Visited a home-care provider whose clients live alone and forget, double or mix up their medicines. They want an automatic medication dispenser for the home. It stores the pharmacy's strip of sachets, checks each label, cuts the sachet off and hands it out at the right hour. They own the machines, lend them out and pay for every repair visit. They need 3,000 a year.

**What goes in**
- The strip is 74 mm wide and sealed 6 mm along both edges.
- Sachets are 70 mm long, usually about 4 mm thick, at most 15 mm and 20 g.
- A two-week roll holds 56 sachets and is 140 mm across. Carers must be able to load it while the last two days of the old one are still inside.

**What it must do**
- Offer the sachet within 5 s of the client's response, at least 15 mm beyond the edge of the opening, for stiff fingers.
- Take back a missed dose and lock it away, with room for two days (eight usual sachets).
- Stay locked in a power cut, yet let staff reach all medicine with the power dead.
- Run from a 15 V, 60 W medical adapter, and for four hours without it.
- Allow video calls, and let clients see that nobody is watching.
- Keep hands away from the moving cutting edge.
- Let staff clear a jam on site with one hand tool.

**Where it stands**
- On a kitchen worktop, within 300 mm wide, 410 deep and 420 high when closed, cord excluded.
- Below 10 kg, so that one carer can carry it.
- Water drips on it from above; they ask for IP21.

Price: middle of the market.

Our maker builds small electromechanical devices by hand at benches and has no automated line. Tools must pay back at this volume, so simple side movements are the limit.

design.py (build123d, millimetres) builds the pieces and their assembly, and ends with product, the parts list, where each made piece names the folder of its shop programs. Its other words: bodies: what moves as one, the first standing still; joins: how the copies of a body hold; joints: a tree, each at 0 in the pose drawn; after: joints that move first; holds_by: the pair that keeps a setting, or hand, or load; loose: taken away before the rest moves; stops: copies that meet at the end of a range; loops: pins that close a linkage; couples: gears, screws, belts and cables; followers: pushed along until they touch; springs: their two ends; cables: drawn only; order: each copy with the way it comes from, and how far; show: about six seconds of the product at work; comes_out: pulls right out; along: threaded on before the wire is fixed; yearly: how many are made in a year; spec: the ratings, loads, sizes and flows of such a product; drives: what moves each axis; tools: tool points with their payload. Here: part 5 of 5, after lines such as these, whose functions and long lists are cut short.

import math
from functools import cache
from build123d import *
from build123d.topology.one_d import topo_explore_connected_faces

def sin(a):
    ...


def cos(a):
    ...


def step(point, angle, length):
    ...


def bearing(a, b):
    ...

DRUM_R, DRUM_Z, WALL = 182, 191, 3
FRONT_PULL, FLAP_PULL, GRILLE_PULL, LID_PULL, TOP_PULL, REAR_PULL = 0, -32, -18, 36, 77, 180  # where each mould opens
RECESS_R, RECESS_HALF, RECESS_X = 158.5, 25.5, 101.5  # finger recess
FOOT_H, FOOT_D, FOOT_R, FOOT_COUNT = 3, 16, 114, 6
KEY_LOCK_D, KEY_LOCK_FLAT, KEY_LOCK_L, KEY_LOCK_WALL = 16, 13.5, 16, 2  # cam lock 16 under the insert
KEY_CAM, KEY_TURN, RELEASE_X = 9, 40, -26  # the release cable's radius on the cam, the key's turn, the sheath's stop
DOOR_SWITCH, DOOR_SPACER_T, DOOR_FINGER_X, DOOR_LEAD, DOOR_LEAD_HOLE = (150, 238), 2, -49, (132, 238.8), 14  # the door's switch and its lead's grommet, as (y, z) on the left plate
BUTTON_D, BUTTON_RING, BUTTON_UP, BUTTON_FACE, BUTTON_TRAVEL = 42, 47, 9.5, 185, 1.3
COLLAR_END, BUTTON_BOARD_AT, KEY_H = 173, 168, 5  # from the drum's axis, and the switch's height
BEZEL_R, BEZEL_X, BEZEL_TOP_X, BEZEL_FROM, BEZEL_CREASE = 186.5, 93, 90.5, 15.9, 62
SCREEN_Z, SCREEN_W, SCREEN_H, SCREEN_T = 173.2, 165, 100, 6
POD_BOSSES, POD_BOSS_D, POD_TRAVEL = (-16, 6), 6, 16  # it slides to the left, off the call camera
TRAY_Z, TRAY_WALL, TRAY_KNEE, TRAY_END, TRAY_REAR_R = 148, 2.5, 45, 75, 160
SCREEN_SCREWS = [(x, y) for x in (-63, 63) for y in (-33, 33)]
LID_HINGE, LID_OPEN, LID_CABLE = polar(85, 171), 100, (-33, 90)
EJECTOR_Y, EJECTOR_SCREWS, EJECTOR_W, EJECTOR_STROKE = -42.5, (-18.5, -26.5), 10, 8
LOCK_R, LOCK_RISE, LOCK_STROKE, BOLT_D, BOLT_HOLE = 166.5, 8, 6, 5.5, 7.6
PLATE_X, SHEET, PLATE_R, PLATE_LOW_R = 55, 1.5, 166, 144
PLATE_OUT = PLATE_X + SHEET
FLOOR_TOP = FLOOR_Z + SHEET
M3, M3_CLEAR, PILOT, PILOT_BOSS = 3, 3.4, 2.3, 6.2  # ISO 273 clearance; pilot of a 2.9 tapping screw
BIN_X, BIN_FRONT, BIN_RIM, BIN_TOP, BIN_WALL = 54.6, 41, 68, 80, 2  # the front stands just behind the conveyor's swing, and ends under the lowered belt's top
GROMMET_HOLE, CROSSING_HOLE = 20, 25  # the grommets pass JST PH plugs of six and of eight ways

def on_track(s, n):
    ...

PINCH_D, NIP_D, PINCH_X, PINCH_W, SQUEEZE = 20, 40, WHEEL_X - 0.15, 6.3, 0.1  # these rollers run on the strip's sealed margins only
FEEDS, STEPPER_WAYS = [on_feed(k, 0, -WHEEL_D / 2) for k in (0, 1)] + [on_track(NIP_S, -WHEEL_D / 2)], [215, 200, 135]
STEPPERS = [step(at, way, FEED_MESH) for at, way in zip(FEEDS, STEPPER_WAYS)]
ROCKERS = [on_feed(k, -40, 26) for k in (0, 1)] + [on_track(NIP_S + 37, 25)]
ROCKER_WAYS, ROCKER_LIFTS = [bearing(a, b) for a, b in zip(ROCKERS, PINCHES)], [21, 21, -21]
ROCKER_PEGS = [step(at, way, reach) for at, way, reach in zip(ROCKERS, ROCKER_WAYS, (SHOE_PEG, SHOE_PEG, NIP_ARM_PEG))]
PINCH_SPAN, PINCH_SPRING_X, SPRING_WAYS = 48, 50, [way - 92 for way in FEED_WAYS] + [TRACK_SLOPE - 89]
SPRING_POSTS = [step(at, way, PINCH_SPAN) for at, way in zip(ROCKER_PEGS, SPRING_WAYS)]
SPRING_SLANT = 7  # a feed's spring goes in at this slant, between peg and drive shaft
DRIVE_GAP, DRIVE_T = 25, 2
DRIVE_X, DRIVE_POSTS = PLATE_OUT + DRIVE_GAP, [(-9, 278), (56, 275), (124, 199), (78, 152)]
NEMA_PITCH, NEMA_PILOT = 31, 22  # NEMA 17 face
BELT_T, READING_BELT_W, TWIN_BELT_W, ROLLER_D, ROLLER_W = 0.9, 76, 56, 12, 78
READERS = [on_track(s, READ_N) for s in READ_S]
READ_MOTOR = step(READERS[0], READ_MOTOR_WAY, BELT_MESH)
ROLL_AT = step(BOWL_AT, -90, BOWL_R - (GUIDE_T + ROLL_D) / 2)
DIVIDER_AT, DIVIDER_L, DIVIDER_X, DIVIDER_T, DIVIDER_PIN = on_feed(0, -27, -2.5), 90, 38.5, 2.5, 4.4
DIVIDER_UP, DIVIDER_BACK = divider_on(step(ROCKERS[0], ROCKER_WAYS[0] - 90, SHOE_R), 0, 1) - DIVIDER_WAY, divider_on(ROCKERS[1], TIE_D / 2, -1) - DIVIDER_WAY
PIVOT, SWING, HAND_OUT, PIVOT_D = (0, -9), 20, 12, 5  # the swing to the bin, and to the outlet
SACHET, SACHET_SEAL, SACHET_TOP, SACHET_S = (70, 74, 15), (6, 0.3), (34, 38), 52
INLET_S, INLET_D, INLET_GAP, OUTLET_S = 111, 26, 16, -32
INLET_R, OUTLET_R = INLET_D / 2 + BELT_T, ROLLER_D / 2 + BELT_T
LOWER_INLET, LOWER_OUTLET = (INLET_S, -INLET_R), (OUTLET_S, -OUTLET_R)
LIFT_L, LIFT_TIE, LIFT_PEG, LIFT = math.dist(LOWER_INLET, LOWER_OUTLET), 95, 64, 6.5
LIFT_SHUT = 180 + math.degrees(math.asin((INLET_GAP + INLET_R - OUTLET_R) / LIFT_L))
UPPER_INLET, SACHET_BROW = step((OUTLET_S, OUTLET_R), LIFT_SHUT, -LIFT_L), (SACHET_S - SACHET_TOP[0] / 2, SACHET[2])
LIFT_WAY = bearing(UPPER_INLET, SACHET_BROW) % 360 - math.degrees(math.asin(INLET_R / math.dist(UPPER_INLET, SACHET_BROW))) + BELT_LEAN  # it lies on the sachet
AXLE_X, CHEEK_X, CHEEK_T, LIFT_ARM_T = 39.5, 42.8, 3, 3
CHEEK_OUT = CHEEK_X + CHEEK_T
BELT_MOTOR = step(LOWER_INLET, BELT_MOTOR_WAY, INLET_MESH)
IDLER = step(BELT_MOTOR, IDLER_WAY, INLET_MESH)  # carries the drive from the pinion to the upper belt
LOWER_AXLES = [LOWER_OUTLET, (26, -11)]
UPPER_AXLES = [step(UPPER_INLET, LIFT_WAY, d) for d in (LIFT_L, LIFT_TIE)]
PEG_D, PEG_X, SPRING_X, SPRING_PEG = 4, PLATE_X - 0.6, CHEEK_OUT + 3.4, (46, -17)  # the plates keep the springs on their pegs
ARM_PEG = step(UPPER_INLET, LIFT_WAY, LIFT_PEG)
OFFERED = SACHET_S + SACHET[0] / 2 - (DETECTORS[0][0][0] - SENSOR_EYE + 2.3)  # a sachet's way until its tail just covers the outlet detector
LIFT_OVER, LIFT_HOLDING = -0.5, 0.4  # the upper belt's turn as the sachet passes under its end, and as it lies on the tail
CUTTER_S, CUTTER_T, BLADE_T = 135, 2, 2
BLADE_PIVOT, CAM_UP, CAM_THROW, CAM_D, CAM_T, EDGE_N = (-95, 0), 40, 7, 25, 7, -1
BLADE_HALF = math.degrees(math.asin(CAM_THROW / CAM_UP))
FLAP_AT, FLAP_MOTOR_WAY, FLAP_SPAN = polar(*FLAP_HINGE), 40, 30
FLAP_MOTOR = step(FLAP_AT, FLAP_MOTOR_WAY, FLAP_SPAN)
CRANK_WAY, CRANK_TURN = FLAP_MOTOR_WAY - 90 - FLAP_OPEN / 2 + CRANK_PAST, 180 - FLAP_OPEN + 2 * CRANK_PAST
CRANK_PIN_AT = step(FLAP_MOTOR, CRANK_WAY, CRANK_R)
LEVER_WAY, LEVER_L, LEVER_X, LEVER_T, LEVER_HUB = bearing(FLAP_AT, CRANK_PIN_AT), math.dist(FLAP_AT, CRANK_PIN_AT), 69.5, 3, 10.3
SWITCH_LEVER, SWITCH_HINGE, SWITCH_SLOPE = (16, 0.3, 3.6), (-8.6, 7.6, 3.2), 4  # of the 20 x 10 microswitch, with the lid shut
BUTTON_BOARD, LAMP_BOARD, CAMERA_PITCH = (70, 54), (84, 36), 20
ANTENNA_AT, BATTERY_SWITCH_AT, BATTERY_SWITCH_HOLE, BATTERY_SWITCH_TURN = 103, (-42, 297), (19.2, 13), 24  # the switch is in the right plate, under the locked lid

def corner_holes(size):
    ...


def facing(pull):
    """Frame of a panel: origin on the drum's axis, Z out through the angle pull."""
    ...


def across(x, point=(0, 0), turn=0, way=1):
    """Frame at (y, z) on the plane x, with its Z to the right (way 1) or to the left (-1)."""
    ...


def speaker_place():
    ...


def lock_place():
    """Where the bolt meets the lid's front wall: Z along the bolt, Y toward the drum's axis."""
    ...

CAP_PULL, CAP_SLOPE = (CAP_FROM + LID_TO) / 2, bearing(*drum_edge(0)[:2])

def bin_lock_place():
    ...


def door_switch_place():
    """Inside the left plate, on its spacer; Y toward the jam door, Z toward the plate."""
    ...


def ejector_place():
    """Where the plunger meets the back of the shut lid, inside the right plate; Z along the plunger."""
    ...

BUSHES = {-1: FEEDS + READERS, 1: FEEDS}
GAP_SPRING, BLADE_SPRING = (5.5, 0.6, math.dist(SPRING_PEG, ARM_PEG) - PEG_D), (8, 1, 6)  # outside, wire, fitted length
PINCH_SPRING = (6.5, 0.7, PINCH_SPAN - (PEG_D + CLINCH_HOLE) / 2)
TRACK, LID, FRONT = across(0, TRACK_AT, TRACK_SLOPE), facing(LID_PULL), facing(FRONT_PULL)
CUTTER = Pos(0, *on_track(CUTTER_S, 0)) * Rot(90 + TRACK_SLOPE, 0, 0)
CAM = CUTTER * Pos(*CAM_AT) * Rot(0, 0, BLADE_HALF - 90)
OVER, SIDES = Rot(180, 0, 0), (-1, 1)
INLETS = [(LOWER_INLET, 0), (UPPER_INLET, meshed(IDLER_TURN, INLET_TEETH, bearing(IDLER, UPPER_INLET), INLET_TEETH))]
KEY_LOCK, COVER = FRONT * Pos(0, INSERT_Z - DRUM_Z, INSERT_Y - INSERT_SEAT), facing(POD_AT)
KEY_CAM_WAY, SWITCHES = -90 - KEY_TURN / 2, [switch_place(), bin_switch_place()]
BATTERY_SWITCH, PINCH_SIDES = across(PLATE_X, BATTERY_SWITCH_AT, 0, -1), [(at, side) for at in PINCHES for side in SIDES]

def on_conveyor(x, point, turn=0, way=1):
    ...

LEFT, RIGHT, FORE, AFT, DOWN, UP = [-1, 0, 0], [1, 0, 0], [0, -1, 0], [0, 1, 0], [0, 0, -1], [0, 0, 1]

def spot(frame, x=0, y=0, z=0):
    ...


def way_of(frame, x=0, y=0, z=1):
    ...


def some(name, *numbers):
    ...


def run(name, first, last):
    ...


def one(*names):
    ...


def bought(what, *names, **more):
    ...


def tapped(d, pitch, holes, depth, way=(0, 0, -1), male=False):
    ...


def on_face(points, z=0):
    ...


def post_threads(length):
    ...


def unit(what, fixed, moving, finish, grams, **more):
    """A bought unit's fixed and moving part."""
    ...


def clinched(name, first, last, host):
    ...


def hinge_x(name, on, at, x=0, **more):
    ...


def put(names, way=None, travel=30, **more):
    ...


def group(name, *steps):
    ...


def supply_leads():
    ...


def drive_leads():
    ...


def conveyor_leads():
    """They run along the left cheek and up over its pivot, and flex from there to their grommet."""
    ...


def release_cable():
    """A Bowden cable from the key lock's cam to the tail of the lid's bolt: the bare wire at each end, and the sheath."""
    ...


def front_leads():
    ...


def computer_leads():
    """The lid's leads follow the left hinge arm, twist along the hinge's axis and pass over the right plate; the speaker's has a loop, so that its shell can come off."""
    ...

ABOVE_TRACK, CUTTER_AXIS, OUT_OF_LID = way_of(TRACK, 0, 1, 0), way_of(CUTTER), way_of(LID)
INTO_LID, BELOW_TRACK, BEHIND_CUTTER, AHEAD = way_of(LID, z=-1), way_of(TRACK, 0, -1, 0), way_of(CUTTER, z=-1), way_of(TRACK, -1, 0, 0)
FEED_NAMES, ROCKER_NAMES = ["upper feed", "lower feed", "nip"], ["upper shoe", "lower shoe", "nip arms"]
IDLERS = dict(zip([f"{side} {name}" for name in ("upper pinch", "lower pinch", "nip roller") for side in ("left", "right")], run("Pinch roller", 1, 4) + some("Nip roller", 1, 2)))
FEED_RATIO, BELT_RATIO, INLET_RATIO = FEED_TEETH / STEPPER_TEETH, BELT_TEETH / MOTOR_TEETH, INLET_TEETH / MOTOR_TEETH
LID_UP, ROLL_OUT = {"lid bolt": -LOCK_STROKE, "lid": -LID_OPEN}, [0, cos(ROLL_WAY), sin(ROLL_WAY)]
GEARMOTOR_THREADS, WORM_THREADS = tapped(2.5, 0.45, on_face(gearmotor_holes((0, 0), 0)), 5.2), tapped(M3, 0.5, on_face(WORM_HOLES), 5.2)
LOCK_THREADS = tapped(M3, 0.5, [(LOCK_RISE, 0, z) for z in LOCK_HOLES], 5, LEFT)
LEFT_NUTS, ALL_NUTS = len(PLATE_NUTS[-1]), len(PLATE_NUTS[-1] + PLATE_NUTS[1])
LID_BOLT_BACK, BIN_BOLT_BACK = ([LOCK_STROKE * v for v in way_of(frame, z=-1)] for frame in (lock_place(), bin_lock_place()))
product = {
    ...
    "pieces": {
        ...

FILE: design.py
        **{name: {"bought": f"hexagon standoff M3 x {length:g}, male and female", "finish": "zinc steel", "material": "steel", "threads": post_threads(length)}
           for name, length in (("Drive post", DRIVE_GAP), ("Shell post", RECESS_X - PLATE_OUT))},
        **{name: {"bought": f"flanged plain bush {size}, acetal", "finish": "dark grey plastic", "material": "acetal (POM)"} for name, size in (("Bush", "6 x 8 x 4"), ("Pivot bush", "5 x 7 x 5"), ("Flap bush", "5 x 7 x 5"))},
        **bought("cable tie 2.5 x 100", "Cable tie", finish="white plastic", material="PA6"),
        **{name: {"bought": f"rubber grommet {hole - 5} x {hole} for 1.5 sheet", "finish": "black rubber", "material": "rubber"} for name, hole in (("Grommet", GROMMET_HOLE), ("Large grommet", CROSSING_HOLE), ("Small grommet", DOOR_LEAD_HOLE))},
        **bought("rubber edge trim for 1.5 sheet, cut to length", "Edge trim", finish="black rubber", material="rubber"),
        **bought("wire saddle 16 x 22, self-adhesive", "Wire saddle", finish="white plastic", material="PA6"),
        **bought("endless elastic flat belt 76 x 0.9 x 132", "Reading belt", finish="black rubber", material="rubber"),  # inside lengths; each belt is stretched 3%, and drawn standing still
        **bought("endless elastic flat belt 56 x 0.9 x 336", "Twin belt", finish="#2f6f4f plastic", material="rubber"),
        **unit("stepper motor NEMA 17 x 20, 0.14 N m, 1 A, with encoder", "Stepper", "Stepper shaft", "black paint", (145, 5), threads=tapped(M3, 0.5, on_face(corner_holes((NEMA_PITCH + 8,) * 2)), 4.6)),
        **unit("gear motor 20 mm, 12 V, 100:1, 140 rpm, 0.2 N m, with Hall encoder and suppressor", "Reading motor", "Reading motor shaft", "steel", (45, 1.5), threads=GEARMOTOR_THREADS),
        **unit("gear motor 20 mm, 12 V, 195:1, 72 rpm, 0.35 N m, with Hall encoder and suppressor", "Belt motor", "Belt motor shaft", "steel", (45, 1.5), threads=GEARMOTOR_THREADS),
        **unit("gear motor 20 mm, 12 V, 391:1, 36 rpm, 0.35 N m, with Hall encoder and suppressor", "Flap motor", "Flap motor shaft", "steel", (45, 1.5), threads=GEARMOTOR_THREADS),
        **unit("worm gear motor 46 x 32, 12 V, 30 rpm, 0.5 N m, with Hall encoder and suppressor", "Cutter motor", "Cutter motor shaft", "steel", (160, 7), threads=WORM_THREADS),
        **unit("self-locking worm gear motor 46 x 32, 12 V, 6 rpm, 1.5 N m, with Hall encoder and suppressor", "Swing motor", "Swing motor shaft", "steel", (160, 7), threads=WORM_THREADS),
        **unit("solenoid bolt 12 V 0.4 A, stroke 6, sprung out", "Lock", "Lock bolt", "zinc steel", (32, 6), threads=LOCK_THREADS),
        **unit("motor-drawn latch bolt 12 V 0.6 A, 25 N, stroke 6, sprung out, with a slot for a release wire", "Lid lock", "Lid lock bolt", "black plastic", (30, 6), threads=LOCK_THREADS),
        **unit("snap-in rocker switch 21 x 15, 6 A at 24 V DC", "Battery switch", "Battery switch key", "black plastic", (3.5, 0.5)),
        **unit("torque hinge 0.5 N m with stop at 100 degrees, square shaft 6", "Lid hinge", "Lid hinge shaft", "zinc steel", (20, 10)),
        **unit("lever microswitch 20 x 10, 5 A", "Lid switch", "Lid switch lever", "black plastic", (2, 0.1)),
        **unit("lever microswitch 20 x 10, 5 A", "Bin switch", "Bin switch lever", "black plastic", (2, 0.1)),
        **unit("lever microswitch 20 x 10, 5 A", "Door switch", "Door switch lever", "black plastic", (2, 0.1)),
        **unit("spring ejector, 14 N pressed and 12 N out, stroke 8", "Ejector", "Ejector plunger", "zinc steel", (12, 2), threads=tapped(M3, 0.5, [(EJECTOR_W / 2, 0, z) for z in EJECTOR_SCREWS], 5.2, LEFT)),
        **bought("cam lock 16 x 16", "Key lock", finish="nickel", material="zinc", grams=14, threads=tapped(KEY_LOCK_D, 1, [(0, 0, 0)], KEY_LOCK_L, male=True)),
        **bought("cam lock 16 x 16", "Key lock plug", finish="nickel", material="zinc", grams=9, threads=tapped(M3, 0.5, [(0, 0, -KEY_LOCK_L - 2.2)], 6.5, UP)),
        **bought("nut M16 x 1 of the cam lock", "Key lock nut", finish="zinc steel", material="steel", threads=tapped(KEY_LOCK_D, 1, [(0, 0, 2.5)], 2.5)),
        **bought("cable cam 9 of the cam lock", "Key lock cam", finish="zinc steel", material="steel"),
        **bought("screw-on stop for a Bowden sheath of 3", "Sheath stop", finish="nickel", material="brass", threads=tapped(M3, 0.5, [(LOCK_RISE, 0, 0)], 5.2, LEFT)),
        **unit("long-travel tact switch 6 x 6 x 5, 2.5 N, makes at 0.9 of 1.3", "Key switch", "Key switch plunger", "black plastic", (0.3, 0.05)),
        **bought("reflective optical sensor 3.3 V, with lead", "Home sensor", finish="black plastic", material="ABS", grams=2, threads=tapped(M3, 0.5, [(0, 0, 5)], 5)),
        **bought("side-looking reflective optical sensor 3.3 V, range set from 2 to 80", "Detector", finish="black plastic", material="ABS", grams=3, threads=tapped(M3, 0.5, [(0, 0, 0)], 6, UP)),
        **bought("side-looking reflective optical sensor 3.3 V, 28 long, range set from 2 to 80", "Strip detector", finish="black plastic", material="ABS", grams=5, threads=tapped(M3, 0.5, [(0, 0, 0)], 6, UP)),
        **bought("touch screen 7 inch, MIPI, with display adapter, 5 V 3 W", "Touch screen", finish="#a9e2c0 plastic", material="glass", grams=260, threads=tapped(M3, 0.5, on_face(SCREEN_SCREWS, TRAY_Z + TRAY_WALL - SCREEN_Z), 6, UP)),
        **bought("USB camera module 5 V 1 W, with dust cover", "Camera", finish="black plastic", material="ABS", grams=8, threads=tapped(2, 0.4, [(k * CAMERA_PITCH / 2, 0, 9) for k in SIDES], 9)),
        **bought("USB camera module with microphone, 5 V 1 W", "Call camera", finish="black plastic", material="ABS", grams=6),
        **bought("speaker 57 mm, 8 ohm 2 W", "Speaker", finish="#4a4a48 plastic", material="steel", grams=45),
        **bought("lithium battery pack 10.8 V 5.2 Ah with protection, thermistor and charger", "Battery", finish="#27508f plastic", material="ABS", grams=290),
        **bought("flexible LTE antenna, self-adhesive", "Antenna", finish="black plastic", material="PET", grams=2),
        **bought("DC panel socket 5.5 x 2.5, M12, 5 A", "Supply socket", finish="black plastic", material="PA6", grams=5, threads=tapped(12, 1, [(0, 0, 0)], 14, male=True)),
        **bought("panel nut M12 x 1", "Socket nut", finish="nickel", material="brass", threads=tapped(12, 1, [(0, 0, 2.5)], 2.5)),
        **bought("DC plug 5.5 x 2.5 on the cord of the 15 V 4 A adapter", "Supply plug", finish="black plastic", material="PVC", grams=6),
        **bought("roll of medicine sachets", "Sachet roll", finish="white plastic", material="PET", grams=170, prop=True),
        **bought("medicine sachet", "Sachet", finish="white plastic", material="PET", grams=10, prop=True),
    },
    "bodies": {
        "frame": one("Base"),
        "lid": one("Lid frame", "Screen bezel", "Touch screen", "Screen gasket", "Light pipe", "Status lamp", "Cable tie", "Call camera") + run("Bezel screw", 1, 6) + run("Screen screw", 1, 4) + run("Arm screw", 1, 4)
        + some("Corner cap", 1, 2) + some("Hinge arm", 1, 2) + some("Lid hinge shaft", 1, 2) + some("Call camera screw", 1, 2),
        "camera cover": one("Camera cover") + some("Wave washer", 1, 2) + some("Washer", 2, 3) + some("Cover screw", 1, 2),
        **{name: [f"{piece}-{k}" for piece in ("Drive shaft", "Feed gear", "Gear clip")] + some("Wheel hub", 2 * k - 1, 2 * k) + some("Tyre", 2 * k - 1, 2 * k) for k, name in enumerate(FEED_NAMES, 1)},
        **{f"{name} rotor": [f"Stepper shaft-{k}", f"Stepper pinion-{k}"] for k, name in enumerate(FEED_NAMES, 1)},
        **{name: [f"Pinch shoe-{k}"] + [copy for piece in ("Pinch pin", "Pinch washer", "Thread-locked pinch nut") for copy in some(piece, 2 * k - 1, 2 * k)] for k, name in enumerate(ROCKER_NAMES[:2], 1)},
        "nip arms": some("Nip arm", 1, 2) + ["Axle-5", "Nip spacer-1"] + some("Thread-locked nip screw", 1, 2),
        **{name: [copy] for name, copy in IDLERS.items()},
        "reading belt": ["Drive shaft-4", "Reading roller-1", "Belt gear-1", "Gear clip-4"],
        "reading idler": ["Idler shaft-1", "Reading roller-2"],
        "reading pinion": one("Reading motor shaft", "Motor pinion"),
        "cutter": one("Cutter motor shaft", "Eccentric", "Cam inner ring"),
        "cam ring": one("Cam outer ring"),
        "blade": one("Moving blade"),
        "swing": one("Left cheek", "Right cheek", "Swing hub", "Swing motor shaft", "Belt motor", "Twin belt", "Pivot insert", "Thread-locked pivot screw") + some("Axle", 1, 2) + run("Thread-locked cheek screw", 1, 4)
        + some("Thread-locked motor screw", 3, 4) + run("Detector", 1, 3) + run("Detector screw", 1, 3) + ["Washer-4", "Idler screw-1"],
        "lift": some("Lift arm", 1, 2) + some("Axle", 3, 4) + run("Thread-locked lift screw", 1, 4) + ["Twin belt-2"],
        "twin belts": ["Inlet shaft-1", "Inlet roller-1", "Inlet gear-1", "Gear clip-5"],
        "upper belt": ["Inlet shaft-2", "Inlet roller-2", "Inlet gear-2", "Gear clip-6"],
        "belt idler": one("Idler gear"),
        "belt pinion": ["Belt motor shaft-1", "Motor pinion-2"],
        "lower outlet roller": ["Outlet roller-1"],
        "upper outlet roller": ["Outlet roller-2"],
        "flap": one("Outlet flap", "Flap shaft", "Flap lever") + some("Flap clip", 1, 2),
        "flap crank": one("Flap motor shaft", "Flap crank"),
        "lid bolt": one("Lid lock bolt"),
        "bin bolt": one("Lock bolt"),
        "battery switch": one("Battery switch key"),
        "lid switch": one("Lid switch lever"),
        "bin switch": one("Bin switch lever"),
        "door switch": one("Door switch lever"),
        "ejector": one("Ejector plunger"),
        "key": one("Key lock plug", "Key lock cam", "Washer", "Cam screw"),
        "button": one("Button"),
        "key switch": one("Key switch plunger"),
        "divider": one("Divider"),
        "bin": one("Missed-dose bin"),
        "sachet": one("Sachet"),
        "roll": one("Sachet roll"),
    },
    "joins": [
        *[[f"Foot-{k}", "Base-1", "glue"] for k in range(1, FOOT_COUNT + 1)],
        *[[f"Corner cap-{k}", "Lid frame-1", "glue"] for k in (1, 2)],
        *[[*one(a, b), "glue"] for a, b in (("Honeycomb grille", "Front panel"), ("Speaker grille", "Right shell"), ("Speaker", "Speaker grille"), ("Light pipe", "Screen bezel"), ("Screen gasket", "Touch screen"), ("Antenna", "Top cover"),
                                              ("Status lamp", "Lid frame"), ("Cam inner ring", "Eccentric"), ("Hinge seal", "Top cover"), ("Door seal", "Rear cover"), ("Seam gasket", "Front panel"))],
        ["Seam gasket-2", "Top cover-1", "glue"], ["Battery switch-1", "Right plate-1", "snap"],
        *clinched("Door insert", 1, 4, "Rear cover"),  # melted in
        *[[*one(a, b), "press"] for a, b in (("Plinth insert", "Plinth front"), ("Swing hub", "Left cheek"))],
        *[[*one(a, b), "press"] for a, b in (("Pivot bush", "Right plate"), ("Pivot insert", "Right cheek"))],  # the insert is melted in
        ["Supply plug-1", "Supply socket-1", "press"],  # plugged in by hand, and held by the socket's contact springs
        *clinched("Plate nut", 1, LEFT_NUTS, "Left plate"), *clinched("Plate nut", LEFT_NUTS + 1, ALL_NUTS, "Right plate"), *clinched("Foot nut", 1, 2, "Left plate"), *clinched("Foot nut", 3, 4, "Right plate"),
        *clinched("Floor nut", 1, 7, "Floor"), *clinched("Control post", 1, 4, "Floor"), *clinched("Bridge nut", 1, 4, "Camera bridge"), *clinched("Board post", 1, 2, "Camera bridge"),
        *clinched("Board post", 3, 6, "Left plate"), *clinched("Frame nut", 1, 3, "Cutter frame"), *clinched("Bracket nut", 1, 2, "Cutter bracket"),
        *clinched("Spring post", 1, 3, "Left plate"), *clinched("Spring post", 4, 6, "Right plate"), *clinched("Bin stop", 1, 2, "Floor"),
        *[[f"Wire saddle-{k}", "Right plate-1", "glue"] for k in range(1, 5)],
        *[[f"Bush-{k}", "Left plate-1" if k <= len(BUSHES[-1]) else "Right plate-1", "press"] for k in range(1, len(BUSHES[-1] + BUSHES[1]) + 1)],
        ["Flap bush-1", "Left plate-1", "press"], ["Flap bush-2", "Right plate-1", "press"],
        *[[f"Wheel hub-{k}", f"Drive shaft-{(k + 1) // 2}", "press"] for k in range(1, 7)],
        *[[f"Tyre-{k}", f"Wheel hub-{k}", "press"] for k in range(1, 7)],  # stretched over their seats
        *[[f"Inlet roller-{k}", f"Inlet shaft-{k}", "press"] for k in (1, 2)],
        ["Reading roller-1", "Drive shaft-4", "press"], ["Reading roller-2", "Idler shaft-1", "press"],
        *[[f"Stepper pinion-{k}", f"Stepper shaft-{k}", "glue"] for k in (1, 2, 3)],
        *[[f"Motor pinion-{k}", f"{name} motor shaft-1", "glue"] for k, name in enumerate(("Reading", "Belt"), 1)], ["Flap crank-1", "Flap motor shaft-1", "glue"],
        ["Eccentric-1", "Cutter motor shaft-1", "glue"],  # on each motor's shaft the flat takes the torque, and the glue only keeps the hub in place
        ["Cable tie-1", "Hinge arm-1", "tie"],
        ["Key switch-1", "Button board-1", "solder"],
    ],
    "joints": [
        *[hinge_x(name, "frame", at) for name, at in zip(FEED_NAMES, FEEDS)],
        *[hinge_x(name, "frame", at, range=sorted((0, lift))) for name, at, lift in zip(ROCKER_NAMES, ROCKERS, ROCKER_LIFTS)],
        *[hinge_x(name, ROCKER_NAMES[k // 2], at, side * (PINCH_X - PINCH_W / 2)) for k, (name, (at, side)) in enumerate(zip(IDLERS, PINCH_SIDES))],
        *[hinge_x(f"{name} rotor", "frame", at, DRIVE_X) for name, at in zip(FEED_NAMES, STEPPERS)],
        hinge_x("reading belt", "frame", READERS[0]),
        hinge_x("reading idler", "frame", READERS[1]),
        hinge_x("reading pinion", "frame", READ_MOTOR, PLATE_X),
        {"name": "cutter", "type": "hinge", "on": "frame", "moves": "cutter", "at": spot(CAM), "axis": CUTTER_AXIS},
        {"name": "cam ring", "type": "hinge", "on": "cutter", "moves": "cam ring", "at": spot(CAM, 0, -CAM_THROW, BLADE_T), "axis": CUTTER_AXIS},
        {"name": "blade", "type": "hinge", "on": "frame", "moves": "blade", "at": spot(CUTTER, *BLADE_PIVOT, BLADE_T), "axis": CUTTER_AXIS},
        hinge_x("swing", "frame", on_track(*PIVOT), range=[-SWING, 0]),
        hinge_x("twin belts", "swing", on_track(*LOWER_INLET)),
        hinge_x("upper belt", "swing", on_track(*UPPER_INLET)),
        hinge_x("belt idler", "swing", on_track(*IDLER), CHEEK_OUT),
        hinge_x("belt pinion", "swing", on_track(*BELT_MOTOR), CHEEK_X),
        hinge_x("lift", "swing", on_track(*UPPER_INLET), range=[LIFT_SHUT - LIFT - LIFT_WAY, LIFT_SHUT - LIFT_WAY], holds_by="load"),
        hinge_x("lower outlet roller", "swing", on_track(*LOWER_AXLES[0])),
        hinge_x("upper outlet roller", "lift", on_track(*UPPER_AXLES[0])),
        hinge_x("flap", "frame", FLAP_AT),
        hinge_x("flap crank", "frame", FLAP_MOTOR, -PLATE_X, range=[-CRANK_TURN, 0], after={"swing": -HAND_OUT}),
        hinge_x("lid", "frame", LID_HINGE, range=[-LID_OPEN, 0], after={"lid bolt": -LOCK_STROKE}, holds_by=one("Lid hinge", "Lid hinge shaft")),
        hinge_x("divider", "frame", DIVIDER_AT, range=[DIVIDER_UP, DIVIDER_BACK], after=LID_UP, holds_by="load"),  # it hangs free, and the roll moves it
        {"name": "roll", "type": "slide", "on": "frame", "moves": "roll", "at": [0, *ROLL_AT], "axis": ROLL_OUT, "range": [0, 420], "after": LID_UP, "loose": True},
        {"name": "camera cover", "type": "slide", "on": "lid", "moves": "camera cover", "at": spot(COVER, z=BEZEL_R), "axis": LEFT, "range": [0, POD_TRAVEL], "holds_by": one("Wave washer", "Screen bezel")},
        {"name": "ejector", "type": "slide", "on": "frame", "moves": "ejector", "at": spot(ejector_place()), "axis": OUT_OF_LID, "range": [0, EJECTOR_STROKE]},
        # The key draws the lid's bolt back by the release cable, whose nipple stays behind when the motor draws it; so the two aren't coupled
        {"name": "key", "type": "hinge", "on": "frame", "moves": "key", "at": spot(KEY_LOCK), "axis": FORE, "range": [0, KEY_TURN], "holds_by": one("Key lock", "Key lock plug")},
        {"name": "lid bolt", "type": "slide", "on": "frame", "moves": "lid bolt", "at": spot(lock_place()), "axis": way_of(lock_place()), "range": [-LOCK_STROKE, 0], "holds_by": one("Lid lock", "Lid lock bolt")},
        {"name": "bin bolt", "type": "slide", "on": "frame", "moves": "bin bolt", "at": spot(bin_lock_place()), "axis": way_of(bin_lock_place()), "range": [-LOCK_STROKE, 0], "holds_by": one("Lock", "Lock bolt")},
        {"name": "battery switch", "type": "hinge", "on": "frame", "moves": "battery switch", "at": spot(BATTERY_SWITCH), "axis": way_of(BATTERY_SWITCH, 0, 1, 0), "range": [0, BATTERY_SWITCH_TURN],
         "holds_by": one("Battery switch", "Battery switch key")},
        *[{"name": name, "type": "hinge", "on": "frame", "moves": name, "at": spot(place, *SWITCH_HINGE), "axis": way_of(place), "range": [2 - SWITCH_SLOPE, 12.5 - SWITCH_SLOPE]}
          for name, place in zip(("lid switch", "bin switch", "door switch"), SWITCHES + [door_switch_place()])],
        {"name": "button", "type": "slide", "on": "frame", "moves": "button", "at": spot(FRONT, 0, BUTTON_UP, BUTTON_FACE), "axis": AFT, "range": [0, BUTTON_TRAVEL], "holds_by": "hand"},  # the key switch springs it back
        {"name": "key switch", "type": "slide", "on": "frame", "moves": "key switch", "at": spot(FRONT, 0, BUTTON_UP, BUTTON_BOARD_AT + KEY_H), "axis": AFT, "range": [0, BUTTON_TRAVEL]},
        {"name": "bin", "type": "slide", "on": "frame", "moves": "bin", "at": [0, BIN_FRONT, FLOOR_TOP], "axis": AFT, "range": [0, 125], "after": {"bin bolt": -LOCK_STROKE}, "comes_out": True},
        {"name": "sachet", "type": "slide", "on": "swing", "moves": "sachet", "at": spot(TRACK, SACHET_S), "axis": AHEAD, "range": [0, 200], "after": {"swing": -HAND_OUT, "flap crank": -CRANK_TURN, "lift": LIFT_OVER}, "loose": True},  # the twin belts carry it by friction
    ],
    "stops": [
        {"joint": "lid", "at": -LID_OPEN, "between": one("Lid hinge shaft", "Lid hinge")},
        {"joint": "lid", "at": 0, "between": one("Lid frame", "Left plate")},
        {"joint": "lift", "at": LIFT_SHUT - LIFT - LIFT_WAY, "between": one("Lift arm", "Left cheek")},
        {"joint": "lift", "at": LIFT_SHUT - LIFT_WAY, "between": some("Twin belt", 2, 1)},
        *[{"joint": name, "at": lift, "between": [copy, "Left plate-1"]} for name, lift, copy in zip(ROCKER_NAMES, ROCKER_LIFTS, some("Pinch shoe", 1, 2) + one("Nip arm"))],
        *[{"joint": "flap crank", "at": at, "between": one("Flap crank", "Flap lever")} for at in (0, -CRANK_TURN)],
        *[{"joint": "camera cover", "at": at, "between": one("Camera cover", "Screen bezel")} for at in (0, POD_TRAVEL)],
        {"joint": "divider", "at": DIVIDER_BACK, "between": ["Divider-1", "Tie rod-2"]},
        {"joint": "divider", "at": DIVIDER_UP, "between": one("Divider", "Pinch shoe")},
        {"joint": "button", "at": 0, "between": one("Button", "Front panel")},
        {"joint": "button", "at": BUTTON_TRAVEL, "between": one("Button", "Button board")},
        {"joint": "bin", "at": 0, "between": one("Missed-dose bin", "Bin stop")},
    ],
    "loops": [
        {"between": ["blade", "cam ring"], "type": "slot", "at": spot(CAM, 0, -CAM_THROW, BLADE_T), "axis": CUTTER_AXIS, "along": way_of(CUTTER, *step((0, 0), 90 + BLADE_HALF, 1), 0)},
        {"between": ["flap", "flap crank"], "type": "slot", "at": [LEVER_T / 2 - LEVER_X, *CRANK_PIN_AT], "axis": RIGHT, "along": [0, cos(LEVER_WAY), sin(LEVER_WAY)]},
    ],
    "couples": [
        *[{"follows": f"{name} rotor", "drive": name, "ratio": -FEED_RATIO, "between": [f"Stepper pinion-{k}", f"Feed gear-{k}"]} for k, name in enumerate(FEED_NAMES, 1)],
        *[{"follows": name, "drive": FEED_NAMES[k // 2], "friction": True, "between": [roller, f"Tyre-{k + 1}"]} for k, (name, roller) in enumerate(IDLERS.items())],
        {"follows": "reading pinion", "drive": "reading belt", "ratio": -BELT_RATIO, "between": one("Motor pinion", "Belt gear")},
        {"follows": "reading idler", "drive": "reading belt", "between": some("Reading roller", 2, 1), "belt": "Reading belt-1"},
        {"follows": "belt pinion", "drive": "twin belts", "ratio": -INLET_RATIO, "between": ["Motor pinion-2", "Inlet gear-1"]},
        {"follows": "belt idler", "drive": "belt pinion", "ratio": -1 / INLET_RATIO, "between": ["Idler gear-1", "Motor pinion-2"]},
        {"follows": "upper belt", "drive": "belt idler", "ratio": -1, "between": ["Inlet gear-2", "Idler gear-1"]},
        {"follows": "lower outlet roller", "drive": "twin belts", "between": one("Outlet roller", "Inlet roller"), "belt": "Twin belt-1"},
        {"follows": "upper outlet roller", "drive": "upper belt", "between": ["Outlet roller-2", "Inlet roller-2"], "belt": "Twin belt-2"},
    ],
    "followers": [
        {"joint": "lid switch", "between": one("Lid switch lever", "Lid frame"), "toward": 1},
        {"joint": "bin switch", "between": one("Bin switch lever", "Missed-dose bin"), "toward": 1},
        {"joint": "door switch", "between": one("Door switch lever", "Jam door"), "toward": 1},
        {"joint": "key switch", "between": one("Key switch plunger", "Button"), "toward": -1},
        {"joint": "ejector", "between": one("Ejector plunger", "Lid frame"), "toward": 1},
    ],
    "springs": [
        *[{"copy": f"Gap spring-{k}", "from": ["swing", spot(TRACK, *step(SPRING_PEG, bearing(SPRING_PEG, ARM_PEG), PEG_D / 2), side * SPRING_X)],
           "to": ["lift", spot(TRACK, *step(ARM_PEG, bearing(ARM_PEG, SPRING_PEG), PEG_D / 2), side * SPRING_X)]} for k, side in enumerate(SIDES, 1)],
        *[{"copy": f"Pinch spring-{3 * i + k}", "from": [name, [side * PINCH_SPRING_X, *step(at, way, PEG_D / 2)]], "to": ["frame", [side * PINCH_SPRING_X, *step(at, way, PEG_D / 2 + PINCH_SPRING[2])]]}
          for i, side in enumerate(SIDES) for k, (name, at, way) in enumerate(zip(ROCKER_NAMES, ROCKER_PEGS, SPRING_WAYS), 1)],
        {"copy": "Blade spring-1", "from": ["blade", spot(CUTTER, *BLADE_PIVOT, 2 * BLADE_T)], "to": ["frame", spot(CUTTER, *BLADE_PIVOT, 2 * BLADE_T + BLADE_SPRING[2])]},
    ],
    "drives": [
        *[{"joint": name, "by": [f"Stepper-{k}", f"Stepper shaft-{k}"], "rated": 0.3, "peak": 0.42, "speed": 135} for k, name in enumerate(FEED_NAMES, 1)],
        {"joint": "reading belt", "by": one("Reading motor", "Reading motor shaft"), "rated": 0.15, "peak": 0.3, "speed": 420},
        {"joint": "cutter", "by": one("Cutter motor", "Cutter motor shaft"), "rated": 0.5, "peak": 1, "speed": 144},
        {"joint": "twin belts", "by": one("Belt motor", "Belt motor shaft"), "rated": 0.18, "peak": 0.45, "speed": 245},
        {"joint": "swing", "by": one("Swing motor", "Swing motor shaft"), "rated": 1.5, "peak": 1.8, "speed": 29},
        {"joint": "flap crank", "by": one("Flap motor", "Flap motor shaft"), "rated": 0.125, "peak": 0.19, "speed": 190},
        # The ejector and the seals press the lid on its bolt with 20 N at most; with its own spring the bolt then takes 15 N to draw
        {"joint": "lid bolt", "by": one("Lid lock", "Lid lock bolt"), "rated": 25, "peak": 35, "speed": 30},
        {"joint": "bin bolt", "by": one("Lock", "Lock bolt"), "rated": 2, "peak": 5, "speed": 100},
    ],
    "tools": [{"on": "Outlet roller-1", "at": spot(TRACK, OUTLET_S, -BELT_T), "payload_kg": 0.02}],
    # Rails. 15 V 4 A comes from the medical adapter outside, by cord, socket and inlet lead to a 10 A plug and a 5 A fuse on the control board; the
    # 10.8 V 5.2 Ah pack comes by the battery lead to its own 10 A plug and 5 A fuse, and on through the 6 A battery switch under the lid, which is
    # off for transport and storage. Diodes join both into VSYS, which feeds 5 V 3 A (screen, camera, lamps), 3.8 V 3 A (computer and modem) and, by
    # the link lead, VM 3 A on the drive board with its 3.3 V 1 A (controller, encoders, sensors, button). The most at once is one feed, the nip and
    # the reading belt: 2.3 A on the link, and 3.2 A from a flat pack. The controller pulses the 12 V motors and bolts at 80% while the adapter is in.
    # Upper feed, lower feed, nip: a TMC2226 each, 0.95 A a phase, with its own enable and half current at rest; coils and encoder in one loom of 8 cores.
    # Reading belt, twin belts, flap, swing, cutter: a DRV8871 each, limited to 0.64, 0.58, 0.18, 0.36 and 0.58 A; motor and Hall encoder in one loom
    # of 6 cores, which for the twin belts is split in two to flex at the swing. The flap's limit keeps its pinch under 15 N.
    # Lid bolt, bin bolt: a MOSFET with a diode each, 0.6 and 0.4 A; they lock without current. No axis has a brake: the swing's worm locks itself.
    # Three detectors on the conveyor, three on the strips and two home sensors: an input each, 3 cores. Button and its lamps: a pair each. There is no fan and no stop button;
    # the switches of lid, bin and jam door, in series, break the cutter's supply, and a transistor reads each. The computer measures pack and adapter
    # through dividers and raises the alarm; the controller measures VM for its pulses. Both cameras share the USB port through a switch.
    # No lead fits a neighbouring socket where it would do harm: the battery switch has another series than the inlets, the speaker another than the lamps, and the service plug a pin more than the cameras.
    # The controller restarts a computer that has stopped answering, by a core of the link lead; a service plug at the right plate's window takes over the USB port.
    # With the lid open only the two feeds run, each until its own detector sees the strip's end; that strip waits there until the nip's detector is clear.
    "cables": [*supply_leads(), *drive_leads(), *conveyor_leads(), *front_leads(), *computer_leads(), *release_cable()],
    "order": [
        put("Left plate-1"),
        put(run("Plate nut", 1, LEFT_NUTS) + run("Board post", 3, 6), RIGHT, 15), put(run("Spring post", 1, 3), LEFT, 15), put(some("Foot nut", 1, 2), UP, 10),
        put(run("Bush", 1, 5), RIGHT, 10), put(one("Flap bush") + run("Spring screw", 1, 3), RIGHT, 10),
        put(some("Grommet", 1, 2) + one("Large grommet", "Small grommet", "Edge trim"), LEFT, 10),
        put(one("Flap motor", "Flap motor shaft"), RIGHT), put(some("Thread-locked motor screw", 5, 6), LEFT, 10),

        put(one("Lid lock", "Lid lock bolt"), LEFT), put("Sheath stop-1", LEFT), put(some("Lock screw", 1, 2) + one("Stop screw"), RIGHT, 10),
        put(one("Lock", "Lock bolt"), RIGHT), put(some("Lock screw", 3, 4), LEFT, 10),
        put(one("Bin switch", "Bin switch lever"), RIGHT, 10), put(some("Switch screw", 3, 4), RIGHT, 12), put(some("Switch nut", 3, 4), LEFT, 10),
        put("Switch spacer-1", RIGHT, 10), put(one("Door switch", "Door switch lever"), RIGHT, 10), put(some("Long switch screw", 1, 2), RIGHT, 14), put(some("Switch nut", 5, 6), LEFT, 10),
        put("Home sensor-1", LEFT, 10), put("Sensor screw-1", RIGHT, 10), put(run("Strip detector", 1, 3), RIGHT, 10), put(run("Strip detector screw", 1, 3), LEFT, 10),
        put(run("Tie rod", 1, 4) + one("Store cheek"), RIGHT, 10), put(run("Tie screw", 1, 4) + one("Store screw"), LEFT, 12),
        *[put(name, RIGHT, 120) for name in one("Storage bowl", "Inner guide", "Middle guide", "Outer guide")],
        put("Divider-1", path=[[20, 0, 0], [0, -10, 0], [120, 0, 0]]),
        *[group(f"wheel {k}", put(f"Wheel hub-{k}"), put(f"Tyre-{k}", RIGHT if k % 2 else LEFT)) for k in range(1, 7)],
        *[group(name, put(f"Drive shaft-{k}"), put(f"@wheel {2 * k - 1}", LEFT, 45), put(f"@wheel {2 * k}", RIGHT, 55)) for k, name in enumerate(FEED_NAMES, 1)],
        *[group(name, put(f"Pinch shoe-{k}"),
                *[put(f"{piece}-{n}", way, 20) for n, inside, outside in ((2 * k - 1, RIGHT, LEFT), (2 * k, LEFT, RIGHT))
                  for piece, way in (("Pinch washer", inside), ("Pinch roller", inside), ("Pinch pin", inside), ("Thread-locked pinch nut", outside))]) for k, name in enumerate(ROCKER_NAMES[:2], 1)],
        group("nip arms", put("Axle-5"), put("Nip spacer-1", LEFT, 75), put("Nip roller-1", LEFT, 15), put("Nip roller-2", RIGHT, 15), put("Nip arm-1", LEFT, 10), put("Nip arm-2", RIGHT, 10),
              put("Thread-locked nip screw-1", LEFT, 15), put("Thread-locked nip screw-2", RIGHT, 15)),
        *[group(name, put(shaft_copy), put(roller_copy, LEFT, 105)) for name, shaft_copy, roller_copy in (
            ("reading drive", "Drive shaft-4", "Reading roller-1"), ("reading idler", "Idler shaft-1", "Reading roller-2"),
            ("lower inlet", "Inlet shaft-1", "Inlet roller-1"), ("upper inlet", "Inlet shaft-2", "Inlet roller-2"))],
        *[put(f"@{name}", RIGHT, 125) for name in FEED_NAMES],
        *[put(f"@{name}", RIGHT, 125, turn={"at": [0, *at], "axis": RIGHT, "angle": lift / 3}) for name, at, lift in zip(ROCKER_NAMES, ROCKERS, ROCKER_LIFTS)],
        group("upper half",
              put("Lift arm-1"), put(some("Axle", 3, 4), RIGHT, 10), put(some("Thread-locked lift screw", 1, 2), LEFT, 12), put("Outlet roller-2", RIGHT, 85), put("@upper inlet", RIGHT),
              put("Twin belt-2", RIGHT, 100), put("Lift arm-2", RIGHT), put(some("Thread-locked lift screw", 3, 4), RIGHT, 12)),
        group("right cheek", put("Right cheek-1"), put("Pivot insert-1", RIGHT, 12), put(one("Belt motor", "Belt motor shaft"), LEFT), put(some("Thread-locked motor screw", 3, 4), RIGHT, 10)),
        group("conveyor",
              put("Left cheek-1"), put("Swing hub-1", LEFT, 12), put(run("Detector", 1, 3), RIGHT, 10), put(run("Detector screw", 1, 3), LEFT, 12),
              put(some("Axle", 1, 2), RIGHT, 10), put(some("Thread-locked cheek screw", 1, 2), LEFT, 12), put("Outlet roller-1", RIGHT, 85), put("@lower inlet", RIGHT), put("Twin belt-1", RIGHT, 100),
              put("@upper half", RIGHT, 110), put("@right cheek", RIGHT, 70), put(some("Thread-locked cheek screw", 3, 4), RIGHT, 12),
              put("Motor pinion-2", RIGHT, 15), put("Inlet gear-1", RIGHT, 15), put("Inlet gear-2", RIGHT, 15), put("Idler gear-1", RIGHT, 15), put("Washer-4", RIGHT, 10), put("Idler screw-1", RIGHT, 12),
              *[put(f"Gear clip-{k}", way_of(on_conveyor(0, at, turn), 0, -1, 0), 10) for k, (at, turn) in enumerate(INLETS, 5)],
              put("Gap spring-1", LEFT, 15), put("Gap spring-2", RIGHT, 15)),  # stretched, and hooked on their pegs
        group("camera",
              put("Camera-1"), put("Lamp board-1", ABOVE_TRACK, 10), put(some("Camera screw", 1, 2), ABOVE_TRACK, 12)),
        group("camera bridge",
              put("Camera bridge-1"), put(some("Bridge nut", 1, 2), RIGHT, 10), put(some("Bridge nut", 3, 4), LEFT, 10), put(some("Board post", 1, 2), ABOVE_TRACK, 15),
              put("Grommet-4", ABOVE_TRACK, 10), put("@camera", BELOW_TRACK, 15), put(some("Board screw", 1, 2), BELOW_TRACK, 10)),
        put("@camera bridge", RIGHT, 120), put(some("Bridge screw", 1, 2), LEFT, 10),
        group("right side",
              put("Right plate-1"), put(run("Plate nut", LEFT_NUTS + 1, ALL_NUTS), LEFT, 10), put(some("Foot nut", 3, 4), UP, 10),
              put(run("Spring post", 4, 6), RIGHT, 15), put(["Flap bush-2", "Pivot bush-1", "Store cheek-2"] + run("Spring screw", 4, 6), LEFT, 10), put("Store screw-2", RIGHT, 12),
              put(["Large grommet-2", "Edge trim-2"] + run("Wire saddle", 1, 4), RIGHT, 10), put(one("Ejector", "Ejector plunger"), LEFT, 10), put(some("Ejector screw", 1, 2), RIGHT, 10),
              put(one("Reading motor", "Reading motor shaft"), LEFT), put(some("Thread-locked motor screw", 1, 2), RIGHT, 10),
              put(one("Lid switch", "Lid switch lever"), RIGHT, 10), put(some("Switch screw", 1, 2), RIGHT, 12), put(some("Switch nut", 1, 2), LEFT, 10),
              put(one("Battery switch", "Battery switch key"), LEFT, 25)),
        put("@right side", RIGHT, 80), put(run("Tie screw", 5, 8) + some("Bridge screw", 3, 4), RIGHT, 10),  # tabs and pins have lead-ins, and the journals pass with 1 to spare
        put(run("Bush", 6, 8), RIGHT, 15),
        *[put(some("Pinch spring", k, k + 3), [0, -cos(way - SPRING_SLANT), -sin(way - SPRING_SLANT)], PINCH_SPAN, turn={"at": [0, *at], "axis": RIGHT, "angle": -SPRING_SLANT})
          for k, (at, way) in enumerate(zip(SPRING_POSTS[:2], SPRING_WAYS), 1)],  # hooked on the post, then stretched and swung onto the peg
        put(some("Pinch spring", 3, 6), [0, cos(SPRING_WAYS[2] + 90), sin(SPRING_WAYS[2] + 90)], 10),  # stretched, and hooked on peg and post
        *[put(name, RIGHT, 125) for name in ("@reading drive", "@reading idler", "Reading belt-1")], put("Bearing plate-1", RIGHT, 20), put(some("Bearing screw", 1, 2), RIGHT, 10),
        group("bracket", put("Cutter bracket-1"), put(some("Bracket nut", 1, 2), BEHIND_CUTTER, 10)),
        group("eccentric", put("Eccentric-1"), put(one("Cam inner ring", "Cam outer ring"), BEHIND_CUTTER, 10)),
        group("cutter",
              put("Cutter frame-1"), put(run("Frame nut", 1, 3), BEHIND_CUTTER, 10), put(one("Cutter motor", "Cutter motor shaft"), BEHIND_CUTTER), put(run("Thread-locked cutter screw", 1, 4), CUTTER_AXIS, 10),
              put("Home sensor-2", BEHIND_CUTTER, 10), put("Sensor screw-2", CUTTER_AXIS, 10),
              put("@bracket", BEHIND_CUTTER, 10), put(some("Bracket screw", 1, 2), CUTTER_AXIS, 10),
              put("Fixed blade-1", CUTTER_AXIS, 10), put(some("Thread-locked blade screw", 1, 2), CUTTER_AXIS, 10), put("@eccentric", CUTTER_AXIS, 15), put("Moving blade-1", CUTTER_AXIS, 15),
              put("Blade spring-1", CUTTER_AXIS, 10), put("Blade pivot-1", CUTTER_AXIS, 25), put("Pivot nut-1", BEHIND_CUTTER, 10), put("Thread-locked set screw-1", BEHIND_CUTTER, 10)),
        put("@cutter", LEFT, 130), put(some("Bracket screw", 3, 4), LEFT, 10),
        put(run("Feed gear", 1, 3) + one("Belt gear"), RIGHT, 15), put(run("Gear clip", 1, 4), DOWN, 10), put("Motor pinion-1", RIGHT, 15),
        put(run("Drive post", 1, 4), RIGHT, 10),
        group("steppers",
              put("Drive plate-1"), *[put([f"Stepper-{k}", f"Stepper shaft-{k}"], RIGHT) for k in (1, 2, 3)], put(run("Thread-locked stepper screw", 1, 6), LEFT, 10), put(run("Stepper pinion", 1, 3), LEFT, 15)),
        put("@steppers", RIGHT, 40), put(run("Drive plate screw", 1, 4), RIGHT, 10),
        group("floor",
              put("Floor-1"), put(run("Floor nut", 1, 5), UP, 10), put(some("Floor nut", 6, 7) + run("Control post", 1, 4) + some("Bin stop", 1, 2), DOWN, 12), put("Control board-1", UP, 10), put(run("Board screw", 7, 10), UP, 10),
              put("Sheath stop-2", UP, 10), put("Stop screw-2", DOWN, 10)),
        put("@floor", DOWN, 80), put(run("Floor screw", 1, 4), DOWN, 10),
        put("Drive board-1", LEFT, 10), put(run("Board screw", 3, 6), LEFT, 10),
        put("@conveyor", path=[[10 * v for v in BELOW_TRACK], [220 * v for v in AHEAD]]), put("Thread-locked pivot screw-1", RIGHT, 20), put("Grommet-3", LEFT, 10),
        group("swing motor", put("Swing plate-1"), put(one("Swing motor", "Swing motor shaft"), LEFT), put(run("Thread-locked swing screw", 1, 4), RIGHT, 10)),
        put("@swing motor", LEFT), put(run("Thread-locked swing screw", 5, 7), LEFT, 10),
        put("Sachet-1", AHEAD, 160),  # it comes from the cutter
        put("Flap crank-1", LEFT, 15), put("Outlet flap-1", way_of(facing(FLAP_PULL))), put("Flap shaft-1", RIGHT, 150), put("Flap lever-1", LEFT, 20),
        *[put(f"Flap clip-{k}", way_of(across(0, FLAP_AT, LEVER_WAY + 90 * side, side), 0, -1, 0), 8) for k, side in enumerate(SIDES, 1)],
        put("Bay cover-1", LEFT), put("Bay cover-2", RIGHT), put(some("Bay screw", 1, 2), LEFT, 10), put(some("Bay screw", 3, 4), RIGHT, 10),
        group("bezel",
              put("Screen bezel-1"), put("Light pipe-1", INTO_LID), put("Camera cover-1", way_of(COVER), 15),
              *[put(copies, way_of(COVER, z=-1), 12) for copies in (some("Wave washer", 1, 2), some("Washer", 2, 3), some("Cover screw", 1, 2))],
              put("Call camera-1", INTO_LID, 15), put(some("Call camera screw", 1, 2), INTO_LID, 12)),
        group("lid",
              put("Lid frame-1"), put("Status lamp-1", INTO_LID, 10), put("Touch screen-1", OUT_OF_LID, 45), put(run("Screen screw", 1, 4), INTO_LID, 10), put("Screen gasket-1", OUT_OF_LID, 20),
              put("@bezel", OUT_OF_LID, 50), put(run("Bezel screw", 1, 6), INTO_LID, 45), put(some("Corner cap", 1, 2), way_of(facing(CAP_PULL)), 20),
              put("Hinge arm-1", INTO_LID, 40), put("Hinge arm-2", INTO_LID, 40), put(some("Arm screw", 1, 2), LEFT, 10), put(some("Arm screw", 3, 4), RIGHT, 10),
              put("Cable tie-1", in_place="tied")),
        put("Sachet roll-1", ROLL_OUT, 240),  # a carer loads it through the open lid
        put("@lid", way_of(facing(60)), 90, aside={"Lid lock bolt-1": LID_BOLT_BACK}),
        put(one("Lid hinge", "Lid hinge shaft"), LEFT, 20), put(["Lid hinge-2", "Lid hinge shaft-2"], RIGHT, 20), put(some("Hinge screw", 1, 2), LEFT, 10), put(some("Hinge screw", 3, 4), RIGHT, 10),
        group("button board", put("Button board-1"), put(one("Key switch", "Key switch plunger"), FORE, 10)),
        group("front", put("Front panel-1"), put("Honeycomb grille-1", FORE, 15), put("Seam gasket-1", UP, 10), put("Button-1", AFT, 20), put("@button board", AFT, 10), put(some("Button screw", 1, 2), AFT, 12)),
        group("plinth",
              put("Plinth front-1"), put(one("Key lock", "Key lock plug"), FORE), *[put(copy, AFT, 20) for copy in one("Key lock nut", "Key lock cam", "Washer", "Cam screw")], put("Plinth insert-1", FORE, 15)),
        group("top", put("Top cover-1"), put("Antenna-1", way_of(facing(ANTENNA_AT), z=-1), 20), put("Hinge seal-1", way_of(facing(TOP_PULL)), 10), put("Seam gasket-2", AFT, 10)),
        group("rear", put("Rear cover-1"), put("Supply socket-1", AFT, 50), put("Socket nut-1", FORE, 20), put(run("Door insert", 1, 4), AFT, 12), put("Door seal-1", AFT, 12)),
        put("@top", path=[[0, 5, 0], [0, 7, 50]]), put("@plinth", FORE, 110), put("@front", FORE, 80), put("@rear", AFT, 160),  # the inner plugs of the control board go in while front and rear are open
        put(run("Panel screw", 1, 8), LEFT, 65), put(run("Panel screw", 9, 16), RIGHT, 65), put("Jam door-1", AFT, 50), put(run("Door screw", 1, 4), AFT, 15),
        group("battery", put("Battery-1"), put("Battery strap-1", UP, 65)),
        put("@battery", path=[[0, 0, 4], [60, 0, 0]]), put(some("Strap screw", 1, 2), UP, 10),  # last, so that the window behind it is free for the other plugs
        put("Shell post-1", LEFT, 10), put("Shell post-2", RIGHT, 10),
        group("speaker", put("Speaker grille-1"), put("Speaker-1", way_of(speaker_place(), z=-1), 15)),
        group("right shell", put("Right shell-1"), put("@speaker", way_of(speaker_place()))),
        put("Left shell-1", LEFT, 50), put("@right shell", RIGHT, 50), put("Shell screw-1", LEFT), put("Shell screw-2", RIGHT),
        put("Base-1", DOWN), put(run("Base screw", 1, 4) + one("Front base screw"), DOWN, 20), put(run("Foot", 1, FOOT_COUNT), DOWN, 10),
        put("Missed-dose bin-1", AFT, 130, aside={"Lock bolt-1": BIN_BOLT_BACK}), put("Supply plug-1", AFT, 50),
    ],
    "show": [
        {"move": {"lid bolt": -LOCK_STROKE}, "seconds": 0.2},
        {"move": {"lid": -LID_OPEN}, "seconds": 0.8},
        {"move": {"upper feed": -90, "lower feed": -90}, "seconds": 0.7, "steady": True},
        {"move": {"lid": 0}, "seconds": 0.8},
        {"move": {"lid bolt": 0, "upper feed": -200, "nip": 110, "reading belt": 335}, "seconds": 0.8, "steady": True},
        {"move": {"cutter": 360}, "seconds": 0.7, "steady": True},
        {"move": {"swing": -HAND_OUT}, "seconds": 0.5},
        {"light": True, "move": {"button": BUTTON_TRAVEL}, "seconds": 0.3},
        {"move": {"button": 0, "flap crank": -CRANK_TURN}, "seconds": 0.6},
        {"move": {"lift": LIFT_OVER}, "seconds": 0.05},  # the sachet lifts the upper belt as it goes
        {"move": {"twin belts": math.degrees(OFFERED / INLET_R), "sachet": OFFERED}, "seconds": 1.1, "steady": True},
        {"move": {"lift": LIFT_HOLDING}, "seconds": 0.05},
    ],
    "spec": {"size": [263, 2 * DRUM_R, DRUM_Z + DRUM_R], "grams": 8500, "volts": 15, "watts": 60},
}
